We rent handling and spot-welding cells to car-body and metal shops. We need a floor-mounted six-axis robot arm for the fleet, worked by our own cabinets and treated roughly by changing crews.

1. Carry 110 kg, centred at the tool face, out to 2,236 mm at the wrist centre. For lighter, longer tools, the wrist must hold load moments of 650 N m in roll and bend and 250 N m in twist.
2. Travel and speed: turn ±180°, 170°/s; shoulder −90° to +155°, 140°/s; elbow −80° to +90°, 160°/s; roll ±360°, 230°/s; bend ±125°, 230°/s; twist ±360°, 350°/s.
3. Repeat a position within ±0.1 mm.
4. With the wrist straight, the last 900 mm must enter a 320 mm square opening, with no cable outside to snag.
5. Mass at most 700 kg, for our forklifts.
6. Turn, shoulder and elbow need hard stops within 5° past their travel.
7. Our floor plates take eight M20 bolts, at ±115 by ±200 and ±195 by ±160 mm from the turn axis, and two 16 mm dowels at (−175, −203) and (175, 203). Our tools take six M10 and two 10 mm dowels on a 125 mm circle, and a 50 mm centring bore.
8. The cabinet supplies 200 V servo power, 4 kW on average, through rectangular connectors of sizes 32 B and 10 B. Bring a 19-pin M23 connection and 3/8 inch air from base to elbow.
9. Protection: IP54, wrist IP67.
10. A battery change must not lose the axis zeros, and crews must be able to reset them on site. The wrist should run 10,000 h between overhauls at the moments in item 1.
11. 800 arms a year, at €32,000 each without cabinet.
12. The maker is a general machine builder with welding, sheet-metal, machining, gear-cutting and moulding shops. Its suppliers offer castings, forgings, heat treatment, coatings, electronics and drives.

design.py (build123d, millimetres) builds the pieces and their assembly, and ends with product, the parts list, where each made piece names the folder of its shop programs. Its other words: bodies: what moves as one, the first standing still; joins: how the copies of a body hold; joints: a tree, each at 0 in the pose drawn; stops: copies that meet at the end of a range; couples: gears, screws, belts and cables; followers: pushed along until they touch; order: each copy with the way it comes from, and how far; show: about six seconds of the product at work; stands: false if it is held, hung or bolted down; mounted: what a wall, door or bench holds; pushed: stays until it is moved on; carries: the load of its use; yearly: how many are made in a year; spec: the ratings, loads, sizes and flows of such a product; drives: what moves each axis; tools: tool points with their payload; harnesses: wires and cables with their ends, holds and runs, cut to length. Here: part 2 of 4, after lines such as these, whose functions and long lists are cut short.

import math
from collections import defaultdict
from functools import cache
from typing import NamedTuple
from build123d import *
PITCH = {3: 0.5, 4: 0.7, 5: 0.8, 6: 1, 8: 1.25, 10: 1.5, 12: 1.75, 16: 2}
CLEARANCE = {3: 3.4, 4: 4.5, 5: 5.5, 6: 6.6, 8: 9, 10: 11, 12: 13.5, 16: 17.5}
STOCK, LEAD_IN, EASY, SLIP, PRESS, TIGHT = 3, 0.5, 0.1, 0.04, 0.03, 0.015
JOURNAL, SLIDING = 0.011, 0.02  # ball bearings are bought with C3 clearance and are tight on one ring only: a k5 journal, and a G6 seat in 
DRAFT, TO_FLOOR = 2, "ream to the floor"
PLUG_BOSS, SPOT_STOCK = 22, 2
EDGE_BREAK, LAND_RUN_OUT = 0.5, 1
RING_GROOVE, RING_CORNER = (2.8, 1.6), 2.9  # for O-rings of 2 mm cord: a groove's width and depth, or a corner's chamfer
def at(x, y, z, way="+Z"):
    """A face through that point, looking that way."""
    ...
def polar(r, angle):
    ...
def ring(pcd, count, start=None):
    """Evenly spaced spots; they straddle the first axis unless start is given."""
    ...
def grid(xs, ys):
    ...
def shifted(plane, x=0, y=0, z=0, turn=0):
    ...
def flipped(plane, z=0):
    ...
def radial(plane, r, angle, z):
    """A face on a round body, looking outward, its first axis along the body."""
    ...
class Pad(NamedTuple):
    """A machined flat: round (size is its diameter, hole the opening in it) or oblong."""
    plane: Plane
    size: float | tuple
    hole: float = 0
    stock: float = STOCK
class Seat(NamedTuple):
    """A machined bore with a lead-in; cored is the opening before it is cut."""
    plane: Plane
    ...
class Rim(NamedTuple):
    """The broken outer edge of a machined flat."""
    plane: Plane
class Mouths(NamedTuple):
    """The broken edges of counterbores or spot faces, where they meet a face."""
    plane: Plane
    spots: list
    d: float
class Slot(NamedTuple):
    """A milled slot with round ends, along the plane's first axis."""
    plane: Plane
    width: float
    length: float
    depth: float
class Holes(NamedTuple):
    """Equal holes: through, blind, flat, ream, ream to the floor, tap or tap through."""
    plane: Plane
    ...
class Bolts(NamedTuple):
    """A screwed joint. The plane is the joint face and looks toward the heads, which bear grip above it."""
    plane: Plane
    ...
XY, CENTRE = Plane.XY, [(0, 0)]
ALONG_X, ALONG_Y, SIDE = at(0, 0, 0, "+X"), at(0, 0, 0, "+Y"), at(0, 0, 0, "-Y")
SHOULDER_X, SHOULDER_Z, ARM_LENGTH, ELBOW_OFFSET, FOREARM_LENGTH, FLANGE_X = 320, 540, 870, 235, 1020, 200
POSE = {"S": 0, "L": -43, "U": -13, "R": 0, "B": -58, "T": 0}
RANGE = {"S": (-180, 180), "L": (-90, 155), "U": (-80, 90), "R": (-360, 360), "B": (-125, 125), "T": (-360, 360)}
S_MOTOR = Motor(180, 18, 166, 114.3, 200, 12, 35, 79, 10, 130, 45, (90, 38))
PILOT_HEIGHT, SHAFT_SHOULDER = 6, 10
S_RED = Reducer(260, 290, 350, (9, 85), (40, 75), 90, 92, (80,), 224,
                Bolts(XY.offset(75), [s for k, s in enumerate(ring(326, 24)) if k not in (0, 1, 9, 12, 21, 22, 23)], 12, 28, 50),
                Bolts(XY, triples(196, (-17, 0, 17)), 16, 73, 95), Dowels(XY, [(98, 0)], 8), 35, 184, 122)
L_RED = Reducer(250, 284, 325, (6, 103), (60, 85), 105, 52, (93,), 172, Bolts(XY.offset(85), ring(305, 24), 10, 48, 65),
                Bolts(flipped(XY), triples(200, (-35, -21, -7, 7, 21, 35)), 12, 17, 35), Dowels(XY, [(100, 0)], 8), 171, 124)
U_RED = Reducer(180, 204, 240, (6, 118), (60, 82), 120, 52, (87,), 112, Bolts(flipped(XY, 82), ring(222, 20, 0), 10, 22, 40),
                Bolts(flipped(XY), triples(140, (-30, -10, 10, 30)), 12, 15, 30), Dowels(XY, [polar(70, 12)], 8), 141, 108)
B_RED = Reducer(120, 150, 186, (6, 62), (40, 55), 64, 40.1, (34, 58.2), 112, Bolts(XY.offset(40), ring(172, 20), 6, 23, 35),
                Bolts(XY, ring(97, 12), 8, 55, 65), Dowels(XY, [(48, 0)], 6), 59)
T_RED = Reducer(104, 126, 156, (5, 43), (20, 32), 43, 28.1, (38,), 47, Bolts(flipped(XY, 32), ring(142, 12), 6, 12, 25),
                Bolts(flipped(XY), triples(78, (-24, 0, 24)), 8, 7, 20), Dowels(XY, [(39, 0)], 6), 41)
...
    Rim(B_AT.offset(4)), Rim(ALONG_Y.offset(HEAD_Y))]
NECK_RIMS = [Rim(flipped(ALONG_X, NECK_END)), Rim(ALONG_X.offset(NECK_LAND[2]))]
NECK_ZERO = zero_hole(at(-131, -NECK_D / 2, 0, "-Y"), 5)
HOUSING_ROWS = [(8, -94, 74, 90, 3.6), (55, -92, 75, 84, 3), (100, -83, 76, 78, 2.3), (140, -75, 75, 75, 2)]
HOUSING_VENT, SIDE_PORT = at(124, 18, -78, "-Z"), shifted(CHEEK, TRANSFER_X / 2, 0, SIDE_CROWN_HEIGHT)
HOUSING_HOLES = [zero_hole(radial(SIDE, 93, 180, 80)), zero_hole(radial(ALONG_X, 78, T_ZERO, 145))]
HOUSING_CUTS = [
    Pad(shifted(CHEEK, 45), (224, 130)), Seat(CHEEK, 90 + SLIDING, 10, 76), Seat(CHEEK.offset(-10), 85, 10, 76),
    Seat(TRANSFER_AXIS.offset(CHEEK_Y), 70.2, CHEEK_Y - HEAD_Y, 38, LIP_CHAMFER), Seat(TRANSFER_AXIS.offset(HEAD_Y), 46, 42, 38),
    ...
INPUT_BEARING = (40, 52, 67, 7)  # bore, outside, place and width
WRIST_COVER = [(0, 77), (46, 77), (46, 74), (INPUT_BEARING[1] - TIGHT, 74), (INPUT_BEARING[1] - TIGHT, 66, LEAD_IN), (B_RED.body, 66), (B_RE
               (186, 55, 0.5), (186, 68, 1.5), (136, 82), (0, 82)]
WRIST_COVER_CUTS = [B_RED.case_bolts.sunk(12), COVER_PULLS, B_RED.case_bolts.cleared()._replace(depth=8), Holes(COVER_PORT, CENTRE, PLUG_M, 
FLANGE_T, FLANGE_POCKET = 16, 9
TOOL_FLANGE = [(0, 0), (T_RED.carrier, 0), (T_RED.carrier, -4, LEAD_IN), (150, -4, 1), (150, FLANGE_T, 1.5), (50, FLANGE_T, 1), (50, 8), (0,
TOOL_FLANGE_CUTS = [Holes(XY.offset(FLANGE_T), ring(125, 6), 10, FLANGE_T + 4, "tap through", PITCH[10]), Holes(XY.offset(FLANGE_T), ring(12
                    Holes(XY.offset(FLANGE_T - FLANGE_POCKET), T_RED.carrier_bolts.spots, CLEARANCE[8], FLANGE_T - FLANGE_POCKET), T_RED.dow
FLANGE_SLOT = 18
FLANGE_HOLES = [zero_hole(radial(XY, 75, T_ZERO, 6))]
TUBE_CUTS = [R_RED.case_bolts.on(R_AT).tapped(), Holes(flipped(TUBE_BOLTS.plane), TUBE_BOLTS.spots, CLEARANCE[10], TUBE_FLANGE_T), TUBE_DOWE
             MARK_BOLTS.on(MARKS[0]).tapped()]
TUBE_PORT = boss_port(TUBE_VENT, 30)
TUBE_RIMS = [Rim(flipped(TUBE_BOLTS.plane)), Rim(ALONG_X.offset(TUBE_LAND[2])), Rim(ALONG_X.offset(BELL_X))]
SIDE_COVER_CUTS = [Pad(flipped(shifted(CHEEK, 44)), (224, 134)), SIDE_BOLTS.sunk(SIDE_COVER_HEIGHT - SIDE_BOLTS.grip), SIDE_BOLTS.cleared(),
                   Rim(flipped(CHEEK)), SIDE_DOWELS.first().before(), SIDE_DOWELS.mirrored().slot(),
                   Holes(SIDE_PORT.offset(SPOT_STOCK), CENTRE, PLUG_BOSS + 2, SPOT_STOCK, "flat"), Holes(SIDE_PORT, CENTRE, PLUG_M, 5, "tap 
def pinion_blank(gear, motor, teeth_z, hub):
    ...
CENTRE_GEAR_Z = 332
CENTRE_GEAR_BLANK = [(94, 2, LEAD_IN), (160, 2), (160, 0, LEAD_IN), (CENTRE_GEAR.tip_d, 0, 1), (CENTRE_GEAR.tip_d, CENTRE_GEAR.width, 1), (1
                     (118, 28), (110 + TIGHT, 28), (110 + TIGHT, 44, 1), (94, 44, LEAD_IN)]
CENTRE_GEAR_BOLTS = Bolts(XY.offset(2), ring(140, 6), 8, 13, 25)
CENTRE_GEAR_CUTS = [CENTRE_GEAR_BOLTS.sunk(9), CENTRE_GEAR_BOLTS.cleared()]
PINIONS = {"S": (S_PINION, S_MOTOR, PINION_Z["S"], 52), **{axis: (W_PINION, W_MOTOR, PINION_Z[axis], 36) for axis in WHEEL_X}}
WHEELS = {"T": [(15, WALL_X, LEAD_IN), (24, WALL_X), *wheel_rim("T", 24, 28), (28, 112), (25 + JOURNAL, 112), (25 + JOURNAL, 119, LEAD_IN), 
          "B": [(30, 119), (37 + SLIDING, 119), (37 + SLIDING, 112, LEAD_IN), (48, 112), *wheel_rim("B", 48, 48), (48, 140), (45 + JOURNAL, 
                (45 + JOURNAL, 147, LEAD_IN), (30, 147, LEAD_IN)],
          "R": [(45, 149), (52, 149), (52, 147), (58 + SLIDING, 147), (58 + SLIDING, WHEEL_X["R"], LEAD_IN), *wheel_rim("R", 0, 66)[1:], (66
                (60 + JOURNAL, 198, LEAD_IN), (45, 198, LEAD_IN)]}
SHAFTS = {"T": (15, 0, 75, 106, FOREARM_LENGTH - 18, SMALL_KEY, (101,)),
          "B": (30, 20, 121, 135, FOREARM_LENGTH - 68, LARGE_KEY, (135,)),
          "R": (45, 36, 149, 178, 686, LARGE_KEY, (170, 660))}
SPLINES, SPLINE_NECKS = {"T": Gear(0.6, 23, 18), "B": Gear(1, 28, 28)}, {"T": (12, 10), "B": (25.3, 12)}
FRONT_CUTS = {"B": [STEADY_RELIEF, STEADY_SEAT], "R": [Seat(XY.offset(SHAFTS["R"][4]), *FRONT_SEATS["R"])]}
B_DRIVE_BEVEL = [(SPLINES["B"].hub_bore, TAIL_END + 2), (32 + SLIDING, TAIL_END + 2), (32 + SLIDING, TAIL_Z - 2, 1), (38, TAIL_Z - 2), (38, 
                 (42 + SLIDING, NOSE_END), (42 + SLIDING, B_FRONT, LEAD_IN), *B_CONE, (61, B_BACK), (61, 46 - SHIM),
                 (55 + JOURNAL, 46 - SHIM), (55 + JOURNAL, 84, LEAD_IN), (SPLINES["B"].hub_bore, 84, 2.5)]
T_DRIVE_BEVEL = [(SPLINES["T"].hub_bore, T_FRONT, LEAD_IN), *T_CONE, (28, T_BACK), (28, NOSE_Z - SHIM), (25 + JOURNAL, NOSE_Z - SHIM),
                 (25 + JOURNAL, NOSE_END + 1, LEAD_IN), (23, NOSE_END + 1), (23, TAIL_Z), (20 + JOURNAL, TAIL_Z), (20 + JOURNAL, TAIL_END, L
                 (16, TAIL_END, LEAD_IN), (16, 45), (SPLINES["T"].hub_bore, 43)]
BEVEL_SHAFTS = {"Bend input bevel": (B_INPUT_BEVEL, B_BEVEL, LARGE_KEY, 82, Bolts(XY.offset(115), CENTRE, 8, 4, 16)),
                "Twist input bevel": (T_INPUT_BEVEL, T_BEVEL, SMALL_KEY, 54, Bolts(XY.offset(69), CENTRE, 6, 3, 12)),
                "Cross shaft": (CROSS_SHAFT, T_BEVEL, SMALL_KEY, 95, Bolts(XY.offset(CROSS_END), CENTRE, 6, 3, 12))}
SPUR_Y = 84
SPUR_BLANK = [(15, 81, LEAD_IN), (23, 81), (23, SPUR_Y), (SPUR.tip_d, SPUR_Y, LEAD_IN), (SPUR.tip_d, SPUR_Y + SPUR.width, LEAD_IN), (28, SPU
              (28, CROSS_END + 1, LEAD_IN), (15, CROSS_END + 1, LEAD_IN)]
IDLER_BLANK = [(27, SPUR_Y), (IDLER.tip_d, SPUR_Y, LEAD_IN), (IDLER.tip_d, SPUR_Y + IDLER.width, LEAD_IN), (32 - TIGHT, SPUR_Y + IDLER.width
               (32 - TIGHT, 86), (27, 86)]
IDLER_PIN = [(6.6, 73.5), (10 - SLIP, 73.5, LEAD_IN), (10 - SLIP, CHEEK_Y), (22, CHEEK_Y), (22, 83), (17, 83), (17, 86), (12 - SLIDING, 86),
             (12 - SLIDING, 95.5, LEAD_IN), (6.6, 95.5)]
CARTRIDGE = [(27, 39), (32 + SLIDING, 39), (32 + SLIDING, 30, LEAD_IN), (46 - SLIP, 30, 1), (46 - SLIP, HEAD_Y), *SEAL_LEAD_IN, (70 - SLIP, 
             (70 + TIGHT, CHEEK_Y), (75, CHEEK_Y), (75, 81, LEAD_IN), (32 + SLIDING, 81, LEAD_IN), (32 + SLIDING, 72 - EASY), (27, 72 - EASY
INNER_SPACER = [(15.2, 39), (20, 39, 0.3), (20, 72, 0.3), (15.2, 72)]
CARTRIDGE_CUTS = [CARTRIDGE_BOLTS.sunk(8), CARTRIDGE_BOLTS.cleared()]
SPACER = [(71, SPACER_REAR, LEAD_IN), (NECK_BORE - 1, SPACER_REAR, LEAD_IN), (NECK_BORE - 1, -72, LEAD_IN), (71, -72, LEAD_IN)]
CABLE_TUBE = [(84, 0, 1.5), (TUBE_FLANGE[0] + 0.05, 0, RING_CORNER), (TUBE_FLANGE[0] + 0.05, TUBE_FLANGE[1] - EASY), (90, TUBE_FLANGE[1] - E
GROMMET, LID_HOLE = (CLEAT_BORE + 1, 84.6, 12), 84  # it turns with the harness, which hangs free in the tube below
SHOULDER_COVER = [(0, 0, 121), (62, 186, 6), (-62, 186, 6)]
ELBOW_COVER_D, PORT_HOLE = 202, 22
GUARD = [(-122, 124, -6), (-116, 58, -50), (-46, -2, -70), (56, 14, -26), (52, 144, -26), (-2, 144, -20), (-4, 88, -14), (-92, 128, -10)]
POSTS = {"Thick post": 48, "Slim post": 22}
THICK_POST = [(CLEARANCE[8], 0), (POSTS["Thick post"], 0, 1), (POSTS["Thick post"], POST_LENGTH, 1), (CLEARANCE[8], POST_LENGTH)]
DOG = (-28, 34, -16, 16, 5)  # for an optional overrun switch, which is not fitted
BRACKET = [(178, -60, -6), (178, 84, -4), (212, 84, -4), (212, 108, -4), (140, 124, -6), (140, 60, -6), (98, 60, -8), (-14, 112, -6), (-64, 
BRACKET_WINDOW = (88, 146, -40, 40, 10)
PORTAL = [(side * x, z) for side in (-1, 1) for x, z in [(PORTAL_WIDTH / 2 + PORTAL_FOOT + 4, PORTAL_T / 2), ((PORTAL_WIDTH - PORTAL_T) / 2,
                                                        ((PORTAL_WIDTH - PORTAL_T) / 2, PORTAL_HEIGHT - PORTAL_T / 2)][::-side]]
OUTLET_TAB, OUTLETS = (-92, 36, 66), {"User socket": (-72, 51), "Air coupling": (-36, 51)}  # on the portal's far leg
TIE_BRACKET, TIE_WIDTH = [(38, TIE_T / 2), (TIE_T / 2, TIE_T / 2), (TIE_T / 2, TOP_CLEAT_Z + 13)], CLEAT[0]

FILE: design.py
SADDLE = [(side * x, *rest) for side in (-1, 1) for x, *rest in [(SADDLE_SPAN / 2, SADDLE_T / 2), ((LINER_D + SADDLE_T) / 2, SADDLE_T / 2),
                                                                ((LINER_D + SADDLE_T) / 2, LINER_D - 1 + SADDLE_T / 2, LINER_D / 2)][::-side]]

# ---------------------------------------------------------------- connector box
BOX_WIDTH, BOX_HEIGHT, BOX_DEPTH, BOX_T, BOX_R, BOX_LIP = 250, 214, 125, 2.5, 20, (31, 76)
BOX_AT = at(DUCT_X - BOX_DEPTH, 0, BOX_Z, "+X")
BOX_WINDOW, DRIVER_HOLE, PANEL, PANEL_T = (184, 164, 8), 14, (236, 198, 10), 5
WELD_NUT = (9, 4)
PANEL_BOLTS = Bolts(flipped(XY), grid((-100, 0, 100), (-91, 91)), 5, PANEL_T, 14)
SOCKETS = {"Encoder socket": (71, -35), "Power socket": (2, -24)}
INLET_FACE, INLETS = at(BOX_WIDTH / 2, 0, BOX_DEPTH - 30, "+X"), {"User socket": (-20, 0), "Air coupling": (20, 0)}  # in the hood's far wall
BULKHEAD_THREADS = {"User socket": ("M20x1.5", 20, 1.5), "Air coupling": ("G3/8", 16.662, 1.337)}
SOCKET_HOLES = {"User socket": 20.2, "Air coupling": 17}
# The standard housings 10 B and 32 B: flange, cut-out, screw centres and screw
SOCKET_SIZES = {"Encoder socket": ((43, 93), (35, 66), (32, 83), 4), "Power socket": ((90, 124), (74, 86), (65, 110), 5)}
SOCKET_BOLTS = {name: Bolts(flipped(XY, -PANEL_T), grid((-x / 2, x / 2), (-y / 2, y / 2)), m, 5, 10) for name, (_, _, (x, y), m) in SOCKET_SIZES.items()}
BATTERY_AT, BATTERY_WINDOW, BATTERY_COVER = (-70, -30), (36, 84, 4), (48, 112, 5)
BATTERY_COVER_BOLTS = Bolts(flipped(XY, -PANEL_T), grid((-16, 16), (-49, 49)), 4, 3, 10)
BATTERY_BOLTS = Bolts(XY.offset(-PANEL_T), grid((0,), (-34, 34)), 3, 3, 6)
EARTH_BOLT = Bolts(XY, [(-43, -14)], 5, 1, 6)
# A tongue of the board carries the two battery sockets down behind the hatch
BOARD, BOARD_T, BOARD_Y, STANDOFF = [(-80, -52, -3), (-52, -52, -3), (-52, -28, -3), (80, -28, -3), (80, 28, -3), (-80, 28, -3)], 1.6, 50, 25
BOARD_HOLES = grid((-75, 0, 75), (-23, 23))
ENCODER_AMPS = 0.125
LINK_PINS = ["SCREEN", "GND", *(f"{axis}_PS_{line}" for axis in POSE for line in "PN"), "+5V"]


def encoder_pins(axis):
    return ["+5V", "GND", f"{axis}_PS_P", f"{axis}_PS_N", "VBAT", "GND", "SCREEN"]


# ---------------------------------------------------------------- sketches and features
def outline(points):
    """A closed outline through (x, y) corners; a third figure chamfers the corner, or rounds it if negative."""
    spots, runs = [Vector(p[0], p[1]) for p in points], []
    for k, (p, size) in enumerate(zip(spots, [p[2] if len(p) > 2 else 0 for p in points])):
        back, on = (spots[k - 1] - p).normalized(), (spots[(k + 1) % len(spots)] - p).normalized()
        half = math.radians(back.get_angle(on)) / 2
        leg = size if size >= 0 else -size / math.tan(half)
        crown = [p + (back + on).normalized() * (size - size / math.sin(half))] if size < 0 else []
        runs.append([p + back * leg, *crown, p + on * leg])
    return closed(runs)


def closed(runs):
    """The face inside arcs (three points) and lines (two), joined by straights."""
    edges = []
    for run, after in zip(runs, runs[1:] + runs[:1]):
        for part in (run, [run[-1], after[0]]):
            if (part[0] - part[-1]).length > 1e-6:
                edges.append(Edge.make_three_point_arc(*part) if len(part) == 3 else Edge.make_line(*part))
    return Face(Wire(edges))


def belt(circles, inset=0):
    """The outline that runs anticlockwise round circles (x, y, r); a negative radius is a hollow."""
    circles = [(Vector(x, y), r - inset) for x, y, r in circles]
    leave = [math.degrees(math.atan2((q - p).Y, (q - p).X) - math.acos((r - s) / (q - p).length))
             for (p, r), (q, s) in zip(circles, circles[1:] + circles[:1])]
    runs = []
    for k, (p, r) in enumerate(circles):
        turn = (leave[k] - leave[k - 1]) % 360 - (360 if r < 0 else 0)
        runs.append([p + Vector(polar(r, leave[k - 1] + turn * f)) for f in (0, 0.5, 1)])
    return closed(runs)


def oblong(x0, x1, y0, y1, r=0):
    return outline([(x0, y0, -r), (x1, y0, -r), (x1, y1, -r), (x0, y1, -r)])


def centred(width, height, r=0):
    return oblong(-width / 2, width / 2, -height / 2, height / 2, r)


def oval(x0, x1, half, fullness):
    """A superellipse: fullness 2 is an ellipse, 4 nearly a rounded box."""
    reach = lambda c, s: (abs(c) ** fullness + abs(s) ** fullness) ** (-1 / fullness)
    spots = [Vector((x0 + x1) / 2 + (x1 - x0) / 2 * c * reach(c, s), half * s * reach(c, s)) for c, s in ring(2, 24, 0)]
    return Face(Wire([Edge.make_spline(spots, periodic=True, parameters=list(range(25)))]))


def spin(profile, plane=XY, mode=Mode.ADD):
    """Revolves (diameter, z) corners about the plane's normal."""
    sketch = plane.location * Plane.XZ.location * outline([(p[0] / 2, *p[1:]) for p in profile])
    return revolve(sketch, Axis(plane.origin, plane.z_dir), mode=mode)


def rod(d, z0, z1, plane=XY, mode=Mode.ADD, bore=0):
    return spin([(bore, z0), (d, z0), (d, z1), (bore, z1)], plane, mode)


def boss(d, height, plane, mode=Mode.ADD, top=STOCK):
    """A drafted cast boss that reaches height below the plane and top above it."""
    return spin([(0, -height), (d + (height + top) / 8, -height), (d, top, -2), (0, top)], plane, mode)


def prism(sketch, z0, z1, plane=XY, mode=Mode.ADD):
    return extrude(plane.offset(z0).location * sketch, z1 - z0, dir=plane.z_dir, mode=mode)


def drafted(sketch, z0, z1, plane=XY, edge=0, draft=DRAFT, mode=Mode.ADD):
    """A cast body that narrows from z0 to z1, where its edge is rounded."""
    start = plane.offset(z0).location * sketch
    way = plane.z_dir * math.copysign(1, z1 - z0)
    with BuildPart() as body:
        extrude(start if start.normal_at().dot(way) > 0 else -start, abs(z1 - z0), taper=draft)
        if edge:
            fillet(body.faces().sort_by(Axis((0, 0, 0), way))[-1].edges(), edge)
    add(body.part, mode=mode)


def stop_lug(lug):
    inset = lug.back - lug.root * math.tan(math.radians(DRAFT))
    spots = [Vector(lug.r + out * LUG_HALF, -side * inset).rotate(Axis.Z, lug.angles[side > 0]) for out, side in ((-1, -1), (1, -1), (1, 1), (-1, 1))]
    drafted(outline([(p.X, p.Y, -4) for p in spots]), -lug.root, LUG_TIP, lug.axis)


def arc_slot(line, width):
    """A slot with round ends along the arc through three points."""
    with BuildSketch(mode=Mode.PRIVATE) as slot:
        SlotArc(Edge.make_three_point_arc(*line), width)
    return slot.face()


def blend(sections, plane=XY, mode=Mode.ADD, ruled=False):
    """Lofts through (z, sketch) sections."""
    return loft([plane.offset(z).location * sketch for z, sketch in sections], ruled=ruled, mode=mode)


def drilled_depth(holes):
    """How deep the drill's full diameter goes."""
    return holes.depth + {"tap": 2 * holes.pitch, "ream": 1}.get(holes.kind, 0)


def hole_profile(holes):
    d, depth = holes.d, holes.depth
    if holes.kind in ("through", "tap through", "flat"):
        return [(0, 0), (d, 0), (d, -depth), (0, -depth)]
    drill, floor = d - (0.2 if "ream" in holes.kind else holes.pitch), drilled_depth(holes)
    top, point = (0.5, 118) if holes.kind == TO_FLOOR else (0, 140)
    pilot = [(drill, -depth), (drill, -floor)] if floor > depth else [(drill, -floor)] * (drill < d)
    return [(0, top), (d, top), (d, -depth), *pilot, (0, -floor - drill / 2 / math.tan(math.radians(point / 2)))]


def cutters(cut):
    """What a flat, a seat, a slot or a set of holes or mouths takes away."""
    with BuildPart() as cutter:
        if isinstance(cut, Holes):
            spin(hole_profile(cut))
        elif isinstance(cut, Mouths):
            spin([(0, EDGE_BREAK), (cut.d + 4 * EDGE_BREAK, EDGE_BREAK), (cut.d - 2 * EDGE_BREAK, -2 * EDGE_BREAK), (0, -2 * EDGE_BREAK)])
        elif isinstance(cut, Slot):
            prism(belt([(side * (cut.length - cut.width) / 2, 0, cut.width / 2) for side in (-1, 1)]), -cut.depth, 0)
        elif isinstance(cut, Seat) and not cut.lead_in:
            rod(cut.d, -cut.depth, 0)
        elif isinstance(cut, Seat):
            spin([(0, 0), (cut.d + 2 * cut.lead_in, 0), (cut.d, -cut.lead_in), (cut.d, -cut.depth), (0, -cut.depth)])
        elif isinstance(cut.size, tuple):
            prism(centred(*cut.size, 10), 0, cut.stock + 1)
        else:
            rod(cut.size, 0, cut.stock + 1)
    return [cut.plane.location * Pos(x, y) * cutter.part.solid() for x, y in getattr(cut, "spots", CENTRE)]


def flat_on(faces, plane):
    """The largest of the faces that lie in a plane."""
    return faces.filter_by(plane).filter_by(lambda face: abs(plane.to_local_coords(face.center()).Z) < 0.001).sort_by(SortBy.AREA)[-1]


def machine(*cuts):
    """Cuts flats and seats into the piece being built, then its slots and holes, and breaks its edges."""
    for kinds in ((Pad, Seat), (Slot, Holes), Mouths):
        if tools := [tool for cut in cuts if isinstance(cut, kinds) for tool in cutters(cut)]:
            add(tools, mode=Mode.SUBTRACT)
    for cut in cuts:
        if isinstance(cut, Rim):
            chamfer(flat_on(faces(), cut.plane).outer_wire().edges(), EDGE_BREAK)


def turn_end(profile, beyond, plane):
    """Cuts away what lies between a turned end's profile and the place beyond it."""
    spin([(0, beyond), (profile[0][0], beyond), *profile, (0, profile[-1][1])], plane, Mode.SUBTRACT)


def turn_land(inside, outside, x, width):
    """The land under a flange's screw heads; its step runs out at 45 degrees."""
    spin([(outside, x), (inside, x), (inside, x + width - LAND_RUN_OUT), (inside - 4 * LAND_RUN_OUT, x + width + LAND_RUN_OUT), (outside, x + width + LAND_RUN_OUT)],
         ALONG_X, Mode.SUBTRACT)


# ---------------------------------------------------------------- castings
@cache
def base_room():
    """The hollow under the deck and the cable duct"""
    with BuildPart() as room:
        spin([(0, -20), (356, -20), (336, DECK_UNDER, -14), (80, DECK_UNDER, -6), (80, 240), (0, 240)])
        prism(oblong(-107, 107, 18, 194, 14), DUCT_X + 28, -188, ALONG_X)
        prism(oblong(-107, 107, 18, DECK_UNDER - 4, 14), -190, -150, ALONG_X)
        prism(centred(*DOOR_WINDOW), -24, 6, DOOR_AT)
        prism(oblong(-92, 92, 28, 190, 14), DUCT_X - 20, DUCT_X + 29, ALONG_X)
        prism(oblong(-262, -100, -100, 100, 14), -20, 160)
        for x, y in CLEAT_BOLTS.spots:
            boss(26, 42, shifted(CLEAT_AT, x, y), Mode.SUBTRACT, 0)
        for x, y in PAN_BOLTS.spots:
            boss(36, 22, shifted(PAN_BOLTS.plane, x, y), Mode.SUBTRACT, 0)
    return room.part


@cache
def base_skin():
    quarter = [(210, 92, -70), (FOOT, 128, -40), (FOOT, FOOT, -68), (92, FOOT, -40), (56, 214, -70)]
    foot = outline([(sx * x, sy * y, r) for sx, sy in ((1, 1), (-1, 1), (-1, -1), (1, -1)) for x, y, r in quarter[::sx * sy]])
    with BuildPart() as base:
        drafted(foot, -STOCK, FOOT_T, edge=5)
        spin([(0, 10), (406, 10), (406, FOOT_T - 1), (388, FOOT_T + 3, -8), (370, DECK_Z + STOCK, -4), (0, DECK_Z + STOCK)])
        prism(outline([(side * y, z, -10 * (z > 0)) for side in (1, -1) for y, z in DUCT_WALL[::side]]), DUCT_X, -100, ALONG_X)
        prism(outline([(2 - DUCT_HALF, 190), (DUCT_HALF - 2, 190), (DUCT_HALF - 2.5, 217, -16), (2.5 - DUCT_HALF, 217, -16)]), DUCT_X, DUCT_X + 6, ALONG_X)
        for angle, right, left in ((45, 0, 0), (135, 0, 42), (225, 42, 0), (315, 0, 0)):
            blend([(20, oblong(170, 216, -17 - right, 17 + left, 9)), (165, oblong(170, 193, -11 - right, 11 + left, 7))], shifted(XY, turn=angle))
        for x, y in DUCT_BLANKS.spots:
            boss(26, 16, shifted(DUCT_BLANKS.plane, x, y), top=0)
        drafted(oblong(-17, 17, 172, DRAIN_PORT.origin.Y + 5.5, 6), 20, 210, draft=1)
    return base.part


def make_base():
    with BuildPart() as base:
        add(base_skin())
        add(base_room(), mode=Mode.SUBTRACT)
        prism(arc_slot(SLOT_LINE, STOP_SLOT[0]), DECK_Z - STOP_SLOT[1], DECK_Z + STOCK, mode=Mode.SUBTRACT)
        machine(*BASE_CUTS, SOLE_RIM, DRAIN_FLAT, *BASE_HOLES)
    return base.part


@cache
def head_rooms():
    """The S gear room with the pinion's pocket, the shoulder reducer's room and the pocket in the neck"""
    with BuildPart() as turn:
        spin([(0, 200), (350, 200), (350, 282), (284, 282), (284, 299), (252, 299), (248, 370, -8), (170, 370), (164, 359), (134, 359), (134, 373), (94, 373),
              (94, 420), (0, 420)])
        spin([(0, 315), (106, 315, -5), (106, 470), (0, 470)], PEDESTAL)
    with BuildPart() as shoulder:
        spin([(0, -120), (278, -120), (278, -66), (208, -66), (204, -58, -3), (106, -58), (106, 0), (0, 0)], L_AXIS)
    with BuildPart() as pocket:
        drafted(outline(NECK_POCKET), -80, 70, SIDE, 5, 1)
    return turn.part, shoulder.part, pocket.part


@cache
def head_skin():
    neck = [(246, 110, 200, -72, 56, 30), (310, 100, 296, -90, 50, 26), (380, 84, 384, -92, -10, 22), (440, 112, 400, -92, -38, 18), (560, 160, 400, -91, -40, 14)]
    with BuildPart() as head:
        spin([(0, 226.5), (416, 226.5, -2), (420, 258, -8), (378, 268, -8), (370, 316, -6), (288, 319, -5), (280, CAP_Z - 2, -12), (0, CAP_Z - 2)])
        blend([(262, oblong(-70, 70, -60, 40, 20)), (292, oblong(-92, 92, -88, 92, 24)), (PEDESTAL_Z + STOCK, oblong(-92, 92, -88, 92, 24))], PEDESTAL, ruled=True)
        blend([(z, oblong(*sizes)) for z, *sizes in neck])
        spin([(0, -98), (330, -98), (334, L_BACK_Y, -5), (250, L_BACK_Y), (244, L_MOTOR_Y + STOCK), (0, L_MOTOR_Y + STOCK)], L_AXIS)
        drafted(belt([(*EYE, 19), (314, 690, 14), (386, 672, 12), (357, 721, 16)]), 37, 57, SIDE, 3)
        drafted(outline(LID), -12, STOCK, LID_AT)
        blend([(-34, centred(44, 118, 6)), (0, centred(41, 98, 6))], shifted(RIM_CLAMP, -48, 30))
        drafted(centred(124, 84, 6), -20, 0, shifted(REAR_CLAMP, 0, 34))
        for plane in DOGS:
            blend([(-40, centred(38, 104, 5)), (0, centred(34, 34, 5))], plane)
        for lug in L_STOPS.values():
            stop_lug(lug)
    return head.part


def make_turning_head():
    with BuildPart() as head:
        add(head_skin())
        add(head_rooms(), mode=Mode.SUBTRACT)
        machine(*HEAD_CUTS, *HEAD_HOLES)
    return head.part


@cache
def arm_room():
    """The hollow of the beam, with its core openings"""
    with BuildPart() as room:
        prism(belt(ARM_OUTLINE, ARM_WALL + 2), ARM_INNER + ARM_WALL, ARM_OUTER - ARM_WALL, SIDE)
        prism(oblong(-150, 150, 172, ARM_LENGTH - 128), 0, ARM_OUTER, SIDE, Mode.INTERSECT)
        fillet(room.edges().filter_by(lambda e: abs(e.tangent_at(0.5).Y) < 0.5 or not 175 < e.center().Z < ARM_LENGTH - 130), 8)
        prism(outline(ARM_THICKENING), -150, 150, ALONG_X, Mode.SUBTRACT)
        for x, z in ARM_WINDOWS:
            drafted(belt([(-36, 0, 26), (36, 0, 26)]), 150, 90, shifted(SIDE, x, z))
    return room.part


@cache
def arm_recesses():
    """The recesses in which the two reducers sit"""
    with BuildPart() as recesses:
        for red, plane, relief in ((L_RED, L_IN_ARM, 160), (U_RED, U_IN_ARM, 100)):
            spin([(0, -4), (relief - 8, -4), (relief, STOCK), (red.carrier - 8, STOCK), (red.carrier - 6, 8), (red.body - 3, 8), (red.body + 1, 62), (red.body - 3, 90),
                  (0, 90)], plane)
    return recesses.solids()


@cache
def arm_skin():
    with BuildPart() as arm:
        spin([(0, 119), (330, 119), (332, ARM_PARTING), (329, 172, -40), (262, ARM_OUTER - 3), (0, ARM_OUTER - 3)], SIDE)
        for x, z in ARM_SCALLOPS:
            boss(50, 50, flipped(shifted(SIDE, x, z), 158), Mode.SUBTRACT, 0)
        drafted(belt(ARM_OUTLINE), ARM_PARTING, ARM_OUTER, SIDE, 17)
        drafted(belt(ARM_OUTLINE), ARM_PARTING, ARM_INNER, SIDE, 12)
        for x, z in ARM_PEGS:
            drafted(oblong(x, -80, z - 18, z + 18, 14), ARM_PARTING, ARM_OUTER - 4, SIDE, 10)
        for lug in ARM_LUGS:
            stop_lug(lug)
    return arm.part


def make_lower_arm():
    with BuildPart() as arm:
        add(arm_skin())
        add([arm_room(), *arm_recesses()], mode=Mode.SUBTRACT)
        machine(*ARM_CUTS, ARM_CLAMP_TAPS, *ARM_ZEROS)
    return arm.part


def box_sections(rows):
    return [(x, outline([(-w, low, -r), (0, low - w / 45), (w, low, -r), (w, mid, -r), (crown, top, -r), (0, top + crown / 40), (-crown, top, -r), (-w, mid, -r)]))
            for x, w, low, mid, crown, top, r in rows]


@cache
def elbow_rooms():
    """The room of the wrist's input gears, the elbow reducer's room and the pocket in the horn"""
    with BuildPart() as gears:
        blend(box_sections(GEAR_ROOM), ALONG_X)
        rod(164, 160, 220, ALONG_X)
        for plane in W_MOTOR_AT.values():
            rod(86, -25, 30, plane)
    with BuildPart() as reducer:
        spin([(0, -109), (198, -109), (198, -46), (174, -46), (172, -31, -2), (106, -31), (106, 22), (0, 22)], U_AXIS.offset(U_MOTOR_Y))
    with BuildPart() as pocket:
        drafted(outline(HORN_POCKET), -60, -U_MOTOR_Y - 4, SIDE, HORN_FILLET, 1)
        drafted(belt(HORN_WELL), -10, 48, SIDE, 10)
    return gears.part, reducer.part, pocket.part


@cache
def elbow_skin():
    with BuildPart() as elbow:
        for side in HORN_Y:
            drafted(outline(HORN), 0, -side, SIDE, 14)
        spin([(0, U_MOTOR_Y - 4), (244, U_MOTOR_Y - 4), (252, 60), (0, 60)], U_AXIS, Mode.SUBTRACT)
        spin([(0, -103), (245, -103), (249, U_MOTOR_Y - 2, -6), (236, U_MOTOR_Y - 2), (234, U_MOTOR_Y + STOCK), (0, U_MOTOR_Y + STOCK)], U_AXIS)
        drafted(outline(HORN_BLEND), 6 - U_MOTOR_Y, 88, SIDE, draft=1.2)
        drafted(belt([(40, -205, 55), (138, -108, 26), (108, -108, 26)]), 50, 96, SIDE, 14)
        blend(box_sections(GEAR_BOX), ALONG_X)
        spin([(0, 168), (226, 168), (238, 176, -5), (238, TUBE_X + STOCK), (0, TUBE_X + STOCK)], ALONG_X)
        for lug in U_STOPS.values():
            stop_lug(lug)
        drafted(belt([(90, 0, 44), (146, 0, 18)]), -42, 6, shifted(U_STOPS[1].axis, turn=sum(U_STOPS[1].angles) / 2 - 5), 4)
        for x, y in BRACKET_BOLTS.spots:
            boss(24, 48, shifted(BRACKET_FACE, x, y))
        for side in (-1, 1):
            drafted(Pos(PORTAL_AT.origin.X, 0) * oblong(-16, 16, 30, PORTAL_AT.origin.Z + STOCK + 1, 2), 0, side * 100, SIDE, draft=1.2)
        for plane, _ in ELBOW_PORTS[:2]:
            boss(26, 14, plane)
        boss(PLUG_BOSS, 12, ELBOW_PORTS[2][0], top=SPOT_STOCK)
    return elbow.part


def make_elbow_housing():
    with BuildPart() as elbow:
        add(elbow_skin())
        add(elbow_rooms(), mode=Mode.SUBTRACT)
        machine(*ELBOW_CUTS, *ELBOW_HOLES)
    return elbow.part


@cache
def tube_skin():
    with BuildPart() as tube:
        spin(TUBE_SKIN, ALONG_X)
        drafted(centred(46, 30, 4), -16, 0, MARKS[0], 1.5, 5)
        boss(PLUG_BOSS, 22, TUBE_VENT, top=SPOT_STOCK)
    return tube.part


def make_forearm_tube():
    with BuildPart() as tube:
        add(tube_skin())
        spin(TUBE_ROOM, ALONG_X, Mode.SUBTRACT)
        turn_end(TUBE_REAR, 170, ALONG_X)
        turn_end(TUBE_FRONT, 680, ALONG_X)
        turn_land(*TUBE_LAND)
        machine(*TUBE_RIMS, *TUBE_CUTS, *TUBE_PORT)
    return tube.part


@cache
def wrist_body_room():
    """The neck's bore and the room of the bevel gears"""
    with BuildPart() as room:
        rod(72, NECK_END - 30, -10, ALONG_X)
        spin([(0, -90), (74, -90), (74, 28, -6), (40, 28), (40, 80), (0, 80)], ALONG_Y)
    return room.part

@cache
def wrist_body_skin():
    flange_x = NECK_END + NECK_BOLTS.grip + STOCK
    with BuildPart() as body:
        spin([(0, NECK_END - STOCK), (NECK_FLANGE_D, NECK_END - STOCK), (NECK_FLANGE_D, flange_x - 1, -2), (NECK_D + 2, flange_x + 4, -6),
              (NECK_D - 2, -8), (0, -8)], ALONG_X)
        spin([(0, -65), (136, -65), (136, -50, -6), (120, -36, -20), (104, -14, -30), (100, HEAD_Y + STOCK, -4), (0, HEAD_Y + STOCK)], ALONG_Y)
    return body.part


def make_wrist_body():
    with BuildPart() as body:
        add(wrist_body_skin())
        add(wrist_body_room(), mode=Mode.SUBTRACT)
        turn_end(NECK_TURNED, NECK_END - 10, ALONG_X)
        turn_land(*NECK_LAND)
        machine(*WRIST_BODY_CUTS, *NECK_RIMS, NECK_ZERO)
    return body.part


@cache
def fork_gap():
    """What the wrist body sweeps between the fork's cheeks."""
    limit = 180 - RANGE["B"][1]
    with BuildPart() as gap:
        prism(outline([(0, 0), polar(150, limit), (-110, 125), (-110, -125), polar(150, -limit)]), -66, 55, ALONG_Y)
        spin([(0, -125), (144, -125), (144, -47), (128, -33), (113, -12), (109, 55), (78, 55), (78, 105), (0, 105)], ALONG_Y)
        for side in (-1, 1):
            rod(NECK_D + 5, 0, 190, radial(ALONG_Y, 0, side * limit, 0))
    return gap.part


@cache
def twist_room():
    """The room of the last bevel pair"""
    with BuildPart() as room:
        spin([(0, -14), (40, -14, -6), (40, 54), (64, 54), (64, 105), (0, 105)], TRANSFER_AXIS)
        spin([(0, 106), (52, 106, -6), (52, 143), (120, 143), (120, 180), (0, 180)], ALONG_X)
    return room.part


@cache
def housing_skin():
    with BuildPart() as housing:
        blend([(x, oval(*sizes)) for x, *sizes in HOUSING_ROWS], ALONG_X)
        spin([(0, 66), (186, 66, -4), (186, 101), (0, 101)], SIDE)
        spin([(0, 132), (146, 132), (156, 137, -3), (156, BARREL_X + STOCK), (0, BARREL_X + STOCK)], ALONG_X)
        prism(belt(CHEEK_OUTLINE), 40, CHEEK_Y + STOCK, ALONG_Y)
        drafted(oblong(100, 130, -22, 22, 6), 66, 87, SIDE, 2, 6)
        boss(PLUG_BOSS, 14, HOUSING_VENT, top=SPOT_STOCK)
    return housing.part


def make_wrist_housing():
    with BuildPart() as housing:
        add(housing_skin())
        add([fork_gap(), twist_room()], mode=Mode.SUBTRACT)
        machine(*HOUSING_CUTS, *HOUSING_HOLES)
    return housing.part


@cache
def side_cover_room():
    """The room of the twist axis's spur train"""
    with BuildPart() as room:
        for end in (SIDE_COVER_HEIGHT - 5, -20):
            drafted(belt(SIDE_ROOM), -STOCK, end, CHEEK, 4, 3)
        drafted(belt(SIDE_CROWN, 5), 20, SIDE_CROWN_HEIGHT - 5, CHEEK, 3, 3)
    return room.part


@cache
def side_cover_skin():
    with BuildPart() as cover:
        drafted(belt(CHEEK_OUTLINE), -STOCK, SIDE_COVER_HEIGHT, CHEEK, 10)
        drafted(belt(SIDE_CROWN), 20, SIDE_CROWN_HEIGHT, CHEEK, 8)
        boss(PLUG_BOSS, 2, SIDE_PORT, top=SPOT_STOCK)
    return cover.part


def make_side_cover():
    with BuildPart() as cover:
        add(side_cover_skin())
        add(side_cover_room(), mode=Mode.SUBTRACT)
        machine(*SIDE_COVER_CUTS)
    return cover.part


def make_roll_adapter():
    with BuildPart() as adapter:
        spin(ADAPTER, ALONG_X)
        machine(*ADAPTER_CUTS)
    return adapter.part


def make_wrist_cover():
    with BuildPart() as cover:
        spin(WRIST_COVER)
        machine(*WRIST_COVER_CUTS)
    return cover.part


def make_tool_flange():
    spots = T_RED.carrier_bolts.spots
    with BuildPart() as flange:
        spin(TOOL_FLANGE)
        for k in (0, 3, 6):
            prism(arc_slot(spots[k:k + 3], FLANGE_SLOT), FLANGE_T - FLANGE_POCKET, FLANGE_T, mode=Mode.SUBTRACT)
        machine(*TOOL_FLANGE_CUTS, *FLANGE_HOLES)
    return flange.part


def make_seal_plate():
    with BuildPart() as plate:
        spin(SEAL_PLATE)
    return plate.part


def make_stop_block():
    with BuildPart() as block:
        prism(arc_slot(BLOCK_LINE, STOP_BLOCK[0]), 0, STOP_BLOCK[1])
    return block.part


def make_stop_striker():
    """Its ends are hollowed, to take the round ends of the stop block."""
    inside, outside, t = STRIKER
    inner, outer = ([Vector(polar(r, side * (STRIKER_ARC + 2))) for side in (-1, 0, 1)] for r in (inside, outside))
    with BuildPart() as striker:
        prism(closed([outer, [outer[2], Vector(polar(S_STOP_R, STRIKER_ARC)), inner[2]], inner[::-1], [inner[0], Vector(polar(S_STOP_R, -STRIKER_ARC)), outer[0]]]), 0, t)
        machine(STRIKER_BOLTS.cleared())
    return striker.part


# ---------------------------------------------------------------- gears and shafts
def flank(module, teeth, backlash=BACKLASH):
    """Three points on the involute side of a tooth gap that lies on the x axis, and the corner at its root."""
    pitch = module * teeth / 2
    base, root = pitch * math.cos(math.radians(20)), pitch - 1.25 * module
    involute = lambda r: math.tan(math.acos(base / r)) - math.acos(base / r)
    half = lambda r: math.degrees((math.pi * module / 2 + backlash) / (2 * pitch) + involute(max(r, base)) - involute(pitch))
    return [Vector(polar(r, half(r))) for r in (root, max(root, base), pitch, pitch + 1.15 * module)]


def tooth_gap(module, teeth, k=1, backlash=BACKLASH):
    root, *side = [p * k for p in flank(module, teeth, backlash)]
    other = [Vector(p.X, -p.Y) for p in (root, *side)]
    return closed([[other[0]] * 2, other[1:], side[::-1], [root] * 2])


def spline_outline(spline):
    """The section of the broach for a splined hub."""
    side = Edge.make_three_point_arc(*flank(spline.module, spline.teeth, 0)[1:])
    half = [side @ t for t in (0, 0.3, 0.55, 0.8, 1)]
    half = [half[0].normalized() * min(half[0].length, spline.hub_bore / 2 - 0.1), *(p for p in half if p.length > spline.hub_bore / 2)]
    gap = [*(Vector(p.X, -p.Y) for p in half[::-1]), *half]
    return [tuple(p.rotate(Axis.Z, (k + 0.5) * 360 / spline.teeth))[:2] for k in range(spline.teeth) for p in gap]


def cut_teeth(gear, z, backlash=BACKLASH):
    gap = prism(tooth_gap(gear.module, gear.teeth, 1, backlash), z, z + gear.width, mode=Mode.PRIVATE)
    with PolarLocations(0, gear.teeth, 180 / gear.teeth):
        add(gap, mode=Mode.SUBTRACT)


def back_cone(gear, k=1):
    """The plane in which a mitre gear's teeth have k times their full size."""
    return Plane((0, 0, k * gear.pitch_d), x_dir=(1, 0, -1), z_dir=(1, 0, 1))


def cut_bevel_teeth(gear):
    sections = [back_cone(gear, k).location * tooth_gap(gear.module, gear.teeth * math.sqrt(2), k) for k in (0.66, 1.02)]
    gap = loft(sections, ruled=True, mode=Mode.PRIVATE)
    with PolarLocations(0, gear.teeth):
        add(gap, mode=Mode.SUBTRACT)


def key_outline(key):
    return belt([((key[0] - key[2]) / 2, 0, key[0] / 2), ((key[2] - key[0]) / 2, 0, key[0] / 2)])


def keyseat(d, key, z):
    """The floor of a keyseat in a shaft along z."""
    return radial(XY, round(d) / 2 - key[3], 0, z)


def keyway_top(d, key):
    return d / 2 + key[1] - key[3] + 0.2


def motor_key(motor):
    return motor.key, 6, motor.reach - 22, 3


def cut_keyway(d, key, blank):
    prism(oblong(0, keyway_top(d, key), -key[0] / 2, key[0] / 2), min(p[1] for p in blank), max(p[1] for p in blank), mode=Mode.SUBTRACT)


def make_centre_gear():
    with BuildPart() as gear:
        spin(CENTRE_GEAR_BLANK)
        machine(*CENTRE_GEAR_CUTS)
        cut_teeth(CENTRE_GEAR, 0, CENTRE_BACKLASH)
    return gear.part


def pinion(axis):
    gear, motor, teeth_z, _ = PINIONS[axis]
    blank = pinion_blank(*PINIONS[axis])
    with BuildPart() as part:
        spin(blank)
        cut_keyway(motor.shaft, motor_key(motor), blank)
        cut_teeth(gear, teeth_z)
    return part.part


def wheel(axis):
    with BuildPart() as part:
        spin(WHEELS[axis])
        cut_keyway(SHAFTS[axis][0], SHAFTS[axis][5], WHEELS[axis])
        cut_teeth(W_WHEEL, WHEEL_X[axis], WHEEL_BACKLASH)
    return part.part


def shaft_outside(axis):
    """The ground steps of a long shaft: the twist shaft's rear journal, the wheel's seat, the bend shaft's journal, and the sliding length."""
    d, bore, rear, seat, front, *_ = SHAFTS[axis]
    start = [(d + PRESS, rear, LEAD_IN)] if bore else [(d + JOURNAL, rear, LEAD_IN), (d + JOURNAL, WALL_X), (d + PRESS, WALL_X + 1)]
    middle = [(d + PRESS, seat), *[(d + JOURNAL, seat + 1), (d + JOURNAL, NECK_X + 7)] * (axis == "B")]
    return [*start, *middle, (d - SLIP / 2, middle[-1][1] + 1), (d - SLIP / 2, front, 1)]


def long_shaft(axis):
    d, bore, rear, _, front, key, places = SHAFTS[axis]
    with BuildPart() as shaft:
        spin([(bore, rear), *shaft_outside(axis), (bore, front)])
        for z in places:
            prism(key_outline(key), 0, key[1], keyseat(d, key, z), Mode.SUBTRACT)
        if axis in FRONT_CUTS:
            machine(*FRONT_CUTS[axis])
        if axis in SPLINES:
            start, (neck, length) = front - SPLINES[axis].width, SPLINE_NECKS[axis]
            rod(d + 1, start - length, start, mode=Mode.SUBTRACT, bore=neck)
            cut_teeth(SPLINES[axis], start, SPLINE_PLAY)
    return shaft.part


def drive_bevel(blank, gear, axis):
    with BuildPart() as bevel:
        spin(blank)
        prism(outline(spline_outline(SPLINES[axis])), blank[0][1], max(p[1] for p in blank), mode=Mode.SUBTRACT)
        cut_bevel_teeth(gear)
    return bevel.part


def bevel_shaft(name):
    blank, gear, key, key_z, screw = BEVEL_SHAFTS[name]
    with BuildPart() as bevel:
        spin(blank)
        prism(key_outline(key), 0, key[1], keyseat(blank[-2][0], key, key_z), Mode.SUBTRACT)
        machine(screw.tapped())
        cut_bevel_teeth(gear)
    return bevel.part


def make_turn_pinion():
    return pinion("S")


def make_roll_pinion():
    return pinion("R")


def make_bend_pinion():
    return pinion("B")


def make_twist_pinion():
    return pinion("T")


def make_roll_wheel():
    return wheel("R")


def make_bend_wheel():
    return wheel("B")


def make_twist_wheel():
    return wheel("T")


def make_roll_shaft():
    return long_shaft("R")


def make_bend_shaft():
    return long_shaft("B")


def make_twist_shaft():
    return long_shaft("T")


def make_bend_drive_bevel():
    return drive_bevel(B_DRIVE_BEVEL, B_BEVEL, "B")


def make_twist_drive_bevel():
    return drive_bevel(T_DRIVE_BEVEL, T_BEVEL, "T")


def make_bend_input_bevel():
    return bevel_shaft("Bend input bevel")


def make_twist_input_bevel():
    return bevel_shaft("Twist input bevel")


def make_cross_shaft():
    return bevel_shaft("Cross shaft")


def make_spur_gear():
    with BuildPart() as gear:
        spin(SPUR_BLANK)
        cut_keyway(SPUR_BLANK[0][0], SMALL_KEY, SPUR_BLANK)
        cut_teeth(SPUR, SPUR_Y)
    return gear.part


def make_idler_gear():
    with BuildPart() as gear:
        spin(IDLER_BLANK)
        cut_teeth(IDLER, SPUR_Y, IDLER_BACKLASH)
    return gear.part


def make_idler_pin():
    with BuildPart() as pin:
        spin(IDLER_PIN)
    return pin.part


def make_bearing_cartridge():
    with BuildPart() as cartridge:
        spin(CARTRIDGE)
        machine(*CARTRIDGE_CUTS)
    return cartridge.part


def make_inner_spacer():
    with BuildPart() as spacer:
        spin(INNER_SPACER)
    return spacer.part


def make_neck_spacer():
    with BuildPart() as spacer:
        spin(SPACER)
    return spacer.part


def make_cable_tube():
    with BuildPart() as tube:
        spin(CABLE_TUBE)
    return tube.part


# ---------------------------------------------------------------- sheet metal, covers and clamps
def bent(path, t):
    """The section of a bent strip along its centre line; a corner's third figure is its inner radius, else t."""
    spots, sides = [Vector(p[0], p[1]) for p in path], ([], [])
    lefts = [Vector(0, 0, 1).cross((b - a).normalized()) for a, b in zip(spots, spots[1:])]
    for k, p in enumerate(spots):
        before, after = lefts[max(k - 1, 0)], lefts[min(k, len(lefts) - 1)]
        turn, inner = before.cross(after).Z, path[k][2] if len(path[k]) > 2 else t
        for side, corners in zip((1, -1), sides):
            q = p + (before + after) * (side * t / 2 / (1 + before.dot(after)))
            corners.append((q.X, q.Y, 0 if abs(turn) < 1e-6 else -inner - t * (turn * side < 0)))
    return outline(sides[1] + sides[0][::-1])


def pierce(spots, d, plane=XY, reach=20):
    machine(Holes(plane.offset(reach / 2), spots, d, reach))


def make_shoulder_cover():
    with BuildPart() as cover:
        prism(belt(SHOULDER_COVER), 0, COVER_T)
        pierce(SHOULDER_COVER_BOLTS.spots, COVER_BUSH + 0.3)
        pierce(GUARD_BOLTS.spots, CLEARANCE[8])
        pierce([ARM_PORT_AT], PORT_HOLE)
    return cover.part


def make_elbow_cover():
    with BuildPart() as cover:
        rod(ELBOW_COVER_D, 0, COVER_T)
        pierce(ELBOW_COVER_BOLTS.spots, COVER_BUSH + 0.3)
    return cover.part


def make_cable_guard():
    with BuildPart() as guard:
        prism(outline(GUARD), 0, GUARD_T)
        pierce(GUARD_BOLTS.spots, CLEARANCE[8])
    return guard.part


def make_base_pan():
    """Closes the base from below and carries the harness's loop"""
    with BuildPart() as pan:
        rod(PAN_D, 0, PAN_T)
        prism(oblong(*PAN_TONGUE), 0, PAN_T)
        pierce(PAN_BOLTS.spots, CLEARANCE[PAN_BOLTS.m])
    return pan.part


def make_thick_post():
    with BuildPart() as post:
        spin(THICK_POST)
    return post.part


def make_slim_post():
    with BuildPart() as post:
        rod(POSTS["Slim post"], 0, POST_LENGTH, bore=CLEARANCE[8])
    return post.part


def make_clamp_plate():
    with BuildPart() as plate:
        prism(Pos(0, CLAMP_PLATE_Y) * centred(*CLAMP_PLATE[:2], 6), 0, CLAMP_PLATE[2])
        pierce(sorted({*CLAMP_BOLTS.spots, *RIM_CLAMP_BOLTS.spots}), CLEARANCE[8])
        machine(SADDLE_BOLTS.tapped(CLAMP_PLATE[2]))
    return plate.part


def make_saddle():
    with BuildPart() as saddle:
        prism(bent(SADDLE, SADDLE_T), -SADDLE_WIDTH / 2, SADDLE_WIDTH / 2, SIDE)
        pierce(SADDLE_BOLTS.spots, CLEARANCE[SADDLE_BOLTS.m])
    return saddle.part


def make_clamp_liner():
    """One of two like halves, which the saddle squeezes onto the wires."""
    with BuildPart() as liner:
        half = [(LINER_D, SADDLE_WIDTH / 2), (LINER_LIP, SADDLE_WIDTH / 2 + 0.5), (LINER_LIP, SADDLE_WIDTH / 2 + 4), (LINER_D, SADDLE_WIDTH / 2 + 7),
                (LINER_D, LINER_LENGTH / 2, -2), (LINER_BORE, LINER_LENGTH / 2)]
        spin([(d, -y, *corner) for d, y, *corner in half[::-1]] + half, ALONG_Y)
        prism(centred(LINER_LIP, LINER_LIP), -LINER_LIP, -LINER_D / 2 + 0.5, mode=Mode.SUBTRACT)
        prism(centred(LINER_LIP + 2, LINER_LIP), 0, LINER_LIP, mode=Mode.SUBTRACT)
    return liner.part


BRACKET_TAPS = SADDLE_BOLTS.on(Plane(BRACKET_FACE.location.inverse() * ELBOW_CLAMP.location)).tapped(CLAMP_PLATE[2])


def make_elbow_bracket():
    with BuildPart() as bracket:
        prism(outline(BRACKET), 0, CLAMP_PLATE[2])
        prism(oblong(*BRACKET_WINDOW), 0, CLAMP_PLATE[2], mode=Mode.SUBTRACT)
        pierce(BRACKET_BOLTS.spots, CLEARANCE[8])
        machine(BRACKET_TAPS)
    return bracket.part


def make_portal():
    far_leg = SIDE.offset(-PORTAL_WIDTH / 2)
    with BuildPart() as portal:
        prism(bent(PORTAL, PORTAL_T), -PORTAL_DEPTH / 2, PORTAL_DEPTH / 2, ALONG_X)
        prism(oblong(OUTLET_TAB[0], 0, *OUTLET_TAB[1:], 6), 0, PORTAL_T, far_leg)
        pierce(PORTAL_BOLTS.spots, CLEARANCE[8])
        for name, spot in OUTLETS.items():
            pierce([spot], SOCKET_HOLES[name], far_leg)
    return portal.part


def make_tie_bracket():
    with BuildPart() as bracket:
        prism(bent(TIE_BRACKET, TIE_T), -TIE_WIDTH / 2, TIE_WIDTH / 2, SIDE)
        pierce(TIE_BOLTS.spots, CLEARANCE[6])
        machine(TOP_CLEAT_BOLTS.tapped(TIE_T))
    return bracket.part


def make_grommet_plate():
    with BuildPart() as plate:
        prism(outline(LID), 0, LID_T)
        pierce(CENTRE, LID_HOLE)
        pierce([*LID_BOLT.spots, *((TIE_R + x, y) for x, y in TIE_BOLTS.spots)], CLEARANCE[6])
    return plate.part


def make_duct_cover():
    with BuildPart() as door:
        prism(centred(*DOOR), 0, DOOR_T)
        pierce(DOOR_BOLTS.spots, CLEARANCE[DOOR_BOLTS.m])
    return door.part


def make_limit_dog():
    with BuildPart() as dog:
        prism(oblong(*DOG), 0, DOG_BOLTS.grip)
        pierce(DOG_BOLTS.spots, CLEARANCE[6])
    return dog.part


def make_zero_mark():
    with BuildPart() as mark:
        prism(centred(*MARK[:2], 2), 0, MARK[2])
        pierce(MARK_BOLTS.spots, CLEARANCE[4])
    return mark.part


def make_zero_pointer():
    with BuildPart() as pointer:
        prism(outline(POINTER), 0, MARK[2])
        pierce(MARK_BOLTS.spots, CLEARANCE[4])
    return pointer.part


HOOD = [(side * (BOX_WIDTH - BOX_T) / 2, *rest) for side in (-1, 1) for rest in [(-BOX_HEIGHT / 2,), ((BOX_HEIGHT - BOX_T) / 2, BOX_R)][::-side]]
BOX_BACK = [(BOX_HEIGHT / 2 - BOX_T, BOX_T / 2), ((BOX_T - BOX_HEIGHT) / 2, BOX_T / 2), ((BOX_T - BOX_HEIGHT) / 2, BOX_DEPTH)]
LIP_RELIEF = (3, 7)


def make_box_hood():
    wall, root = (BOX_WIDTH - BOX_T) / 2, BOX_DEPTH - LIP_RELIEF[1]
    with BuildPart() as hood:
        prism(bent(HOOD, BOX_T), 0, BOX_DEPTH)
        prism(centred(BOX_WIDTH + 2, 2 * (BOX_LIP[1] + LIP_RELIEF[0])), root, BOX_DEPTH, mode=Mode.SUBTRACT)
        for side in (-1, 1):
            lip = [(side * wall, root), (side * wall, BOX_DEPTH - BOX_T / 2), (side * (BOX_WIDTH / 2 - BOX_LIP[0]), BOX_DEPTH - BOX_T / 2)]
            prism(bent(lip, BOX_T), -BOX_LIP[1], BOX_LIP[1], SIDE)
        pierce(BOX_BOLTS.spots, CLEARANCE[6], XY.offset(BOX_DEPTH))
        for name, spot in INLETS.items():
            pierce([spot], SOCKET_HOLES[name], INLET_FACE)
    return hood.part


def make_box_back():
    with BuildPart() as back:
        prism(bent(BOX_BACK, BOX_T), BOX_T - BOX_WIDTH / 2, BOX_WIDTH / 2 - BOX_T, ALONG_X)
        fillet(back.edges().filter_by(Axis.Z).group_by(Axis.Y)[-1], BOX_R)
        prism(centred(*BOX_WINDOW), 0, BOX_T, mode=Mode.SUBTRACT)
        pierce(BOX_BOLTS.spots, DRIVER_HOLE)
        pierce(PANEL_BOLTS.spots, CLEARANCE[5])
    return back.part


PANEL_TAPS = [*(bolts.on(shifted(XY, *SOCKETS[name])).tapped(PANEL_T) for name, bolts in SOCKET_BOLTS.items()),
              BATTERY_COVER_BOLTS.on(shifted(XY, *BATTERY_AT)).tapped(PANEL_T), EARTH_BOLT.tapped(PANEL_T),
              Holes(shifted(XY, 0, BOARD_Y), BOARD_HOLES, 3, PANEL_T, "tap through", PITCH[3])]


def make_connector_plate():
    with BuildPart() as plate:
        prism(centred(*PANEL), -PANEL_T, 0)
        prism(Pos(BATTERY_AT) * centred(*BATTERY_WINDOW), -PANEL_T, 0, mode=Mode.SUBTRACT)
        for name, spot in SOCKETS.items():
            prism(Pos(spot) * centred(*SOCKET_SIZES[name][1], 3), -PANEL_T, 0, mode=Mode.SUBTRACT)
        machine(PANEL_BOLTS.cleared(), *PANEL_TAPS)
    return plate.part


def make_battery_cover():
    with BuildPart() as cover:
        prism(centred(*BATTERY_COVER), -PANEL_T - BATTERY_COVER_BOLTS.grip, -PANEL_T)
        pierce(BATTERY_COVER_BOLTS.spots, CLEARANCE[4])
        machine(BATTERY_BOLTS.tapped(BATTERY_COVER_BOLTS.grip))
    return cover.part


GASKETS = {"Panel gasket": (PANEL, BOX_WINDOW, PANEL_BOLTS), "Battery gasket": (BATTERY_COVER, BATTERY_WINDOW, BATTERY_COVER_BOLTS),
           "Duct gasket": (DOOR, DOOR_WINDOW, DOOR_BOLTS)}


def gasket(outside, window, bolts):
    with BuildPart() as part:
        prism(centred(*outside), 0, GASKET_T)
        prism(centred(*window), 0, GASKET_T, mode=Mode.SUBTRACT)
        pierce(bolts.spots, CLEARANCE[bolts.m])
    return part.part


def make_panel_gasket():
    return gasket(*GASKETS["Panel gasket"])


def make_battery_gasket():
    return gasket(*GASKETS["Battery gasket"])


def make_duct_gasket():
    return gasket(*GASKETS["Duct gasket"])


def make_encoder_board():
    with BuildPart() as board:
        prism(outline(BOARD), 0, BOARD_T)
        pierce(BOARD_HOLES, 3.2)
    return board.part


# ---------------------------------------------------------------- bought reducers
def reducer_taps(red):
    """The tapped holes of a reducer's case and of its carrier; the other bolt holes are plain."""
    case = [red.case_bolts.tapped(red.rim[1] - red.rim[0])] if red in (S_RED, L_RED) else []
    case += [STRIKER_BOLTS.on(flipped(XY, red.rim[0])).tapped(red.rim[1] - red.rim[0])] * (red == S_RED)
    return case, [] if red in (S_RED, B_RED) else [red.carrier_bolts.tapped()]


def main_bearings(red):
    """Bore, outside, width and places of the pair of angular-contact bearings."""
    width = round((red.case[1] - red.case[0]) / 6)
    return red.carrier - width, red.carrier + width, width, (red.case[0] + 4, red.case[1] - 3 - width)


def disc_room(red):
    _, _, width, (first, second) = main_bearings(red)
    return first + width + 3, second - 3

def carrier_posts(red, play=0):
    r = math.hypot(*red.carrier_bolts.spots[0])
    return [belt([(*polar(r, post + a), red.carrier / 14 + play) for a in (-19, 0, 19)]) for post in (60, 180, 300)]


def ring_groove(d, z):
    rod(d + 1, z - RING_GROOVE[0] / 2, z + RING_GROOVE[0] / 2, mode=Mode.SUBTRACT, bore=d - 2 * RING_GROOVE[1])


def reducer_case(red):
    _, outside, width, places = main_bearings(red)
    (z0, z1), (r0, r1) = red.case, red.rim
    with BuildPart() as case:
        spin([(red.carrier + 0.1, z0), (red.body - SLIP, z0, 1), (red.body - SLIP, r0), (red.flange, r0, 1), (red.flange, r1, 1), (red.body - SLIP, r1),
              (red.body - SLIP, z1, 1), (red.carrier + 0.1, z1)])
        for z in places:
            rod(outside, z, z + width, mode=Mode.SUBTRACT)
        for z in red.seal_z:
            ring_groove(red.body, z)
        machine(*reducer_taps(red)[0] or [Holes(XY.offset(r1), red.case_bolts.spots, CLEARANCE[red.case_bolts.m], r1 - r0)])
    return case.part


def reducer_carrier(red):
    inside, _, width, places = main_bearings(red)
    bolts = red.carrier_bolts
    with BuildPart() as carrier:
        spin([(red.bore, 0), (red.carrier - SLIP, 0, 1), (red.carrier - SLIP, red.length, 1), (red.bore, red.length)])
        for z in places:
            rod(red.carrier + 1, z, z + width, mode=Mode.SUBTRACT, bore=inside - 0.06)
        rod(red.face_seal + RING_GROOVE[0], 0, RING_GROOVE[1], mode=Mode.SUBTRACT, bore=red.face_seal - RING_GROOVE[0])
        if red.crank_pcd:
            rod(red.carrier + 1, *disc_room(red), mode=Mode.SUBTRACT)
            for post in carrier_posts(red):
                prism(post, *disc_room(red))
            machine(Holes(XY.offset(red.length), ring(red.crank_pcd, 3, 0), 22, red.length - 10, "flat"))
        else:
            rod(red.bore + 6, COLLAR[0] - 0.05, COLLAR[1] + 0.05, mode=Mode.SUBTRACT)
        machine(*reducer_taps(red)[1] or [bolts.sunk(red.length - bolts.grip), bolts.cleared()], red.dowel.before())
        if red == S_RED:
            machine(Holes(XY.offset(disc_room(red)[0]), DRAIN.spots, DRAIN.d, disc_room(red)[0]))
    return carrier.part


def reducer_bearing(red):
    inside, outside, width, _ = main_bearings(red)
    with BuildPart() as bearing:
        spin([(inside, 0, 0.5), (outside, 0, 0.5), (outside, width, 0.5), (inside, width, 0.5)])
    return bearing.part


def reducer_disc(red):
    """A cycloid disc without its lobes"""
    z0, z1 = disc_room(red)
    with BuildPart() as disc:
        rod(red.carrier - 1, 0.5, (z1 - z0) / 2 - 0.5, bore=red.bore + 4)
        for window in carrier_posts(red, 3):
            prism(window, 0, z1, mode=Mode.SUBTRACT)
        pierce(ring(red.crank_pcd, 3, 0), 38, reach=2 * z1)
    return disc.part


def reducer_crank(red):
    z0, z1 = disc_room(red)
    gear = red.crank_pcd - red.sun - 1
    with BuildPart() as crank:
        spin([(0, 10), (22, 10), (22, z0), (38, z0), (38, z1), (22, z1), (22, red.length + 2), (gear, red.length + 2), (gear, red.length + 12), (0, red.length + 12)])
    return crank.part


S_INPUT_TAPS = CENTRE_GEAR_BOLTS.on(XY.offset(CENTRE_GEAR_Z - S_AT.origin.Z)).tapped(12)
MOTOR_Z = {"L": L_MOTOR_Y - L_FACE_Y, "U": U_MOTOR_Y - U_FACE_Y}
COLLAR = (24, 32)
# Input sleeves: outside, bore, from, to, key
SLEEVES = {**{axis: (50, 35, z - S_MOTOR.reach - 1, z - SHAFT_SHOULDER, motor_key(S_MOTOR)) for axis, z in MOTOR_Z.items()},
           "R": (58, 45, 14, 64, LARGE_KEY), "B": (40, 25, 4, 58, LARGE_KEY), "T": (28, 15, 12, 43, SMALL_KEY)}


def reducer_input(axis):
    with BuildPart() as sleeve:
        if axis == "S":
            spin([(94, 90), (S_RED.sun, 90), (S_RED.sun, 112), (160 - SLIP, 112), (160 - SLIP, 124, 0.5), (94, 124)])
            machine(S_INPUT_TAPS)
        else:
            d, bore, z0, z1, key = SLEEVES[axis]
            rod(d, z0, z1, bore=bore)
            if axis not in MOTOR_Z:
                rod(d + 6, *COLLAR, bore=bore)
            if axis == "B":
                rod(d, z1, sum(INPUT_BEARING[2:]), bore=32)
                rod(d + 4, INPUT_BEARING[2] - 2, INPUT_BEARING[2], bore=32)
            cut_keyway(bore, key, [(0, z0), (0, z1)])
    return sleeve.part


# ---------------------------------------------------------------- bought motors
def motor_section(motor):
    """The finless frame, its corners cut back for the flange screws."""
    half, corner = motor.body / 2, (motor.pcd / 2 - motor.m - 1) * math.sqrt(2) - motor.body / 2
    return outline([(x, y, -5) for a in (0, 90, 180, 270) for x, y, _ in (Vector(half, side * corner).rotate(Axis.Z, a) for side in (-1, 1))])
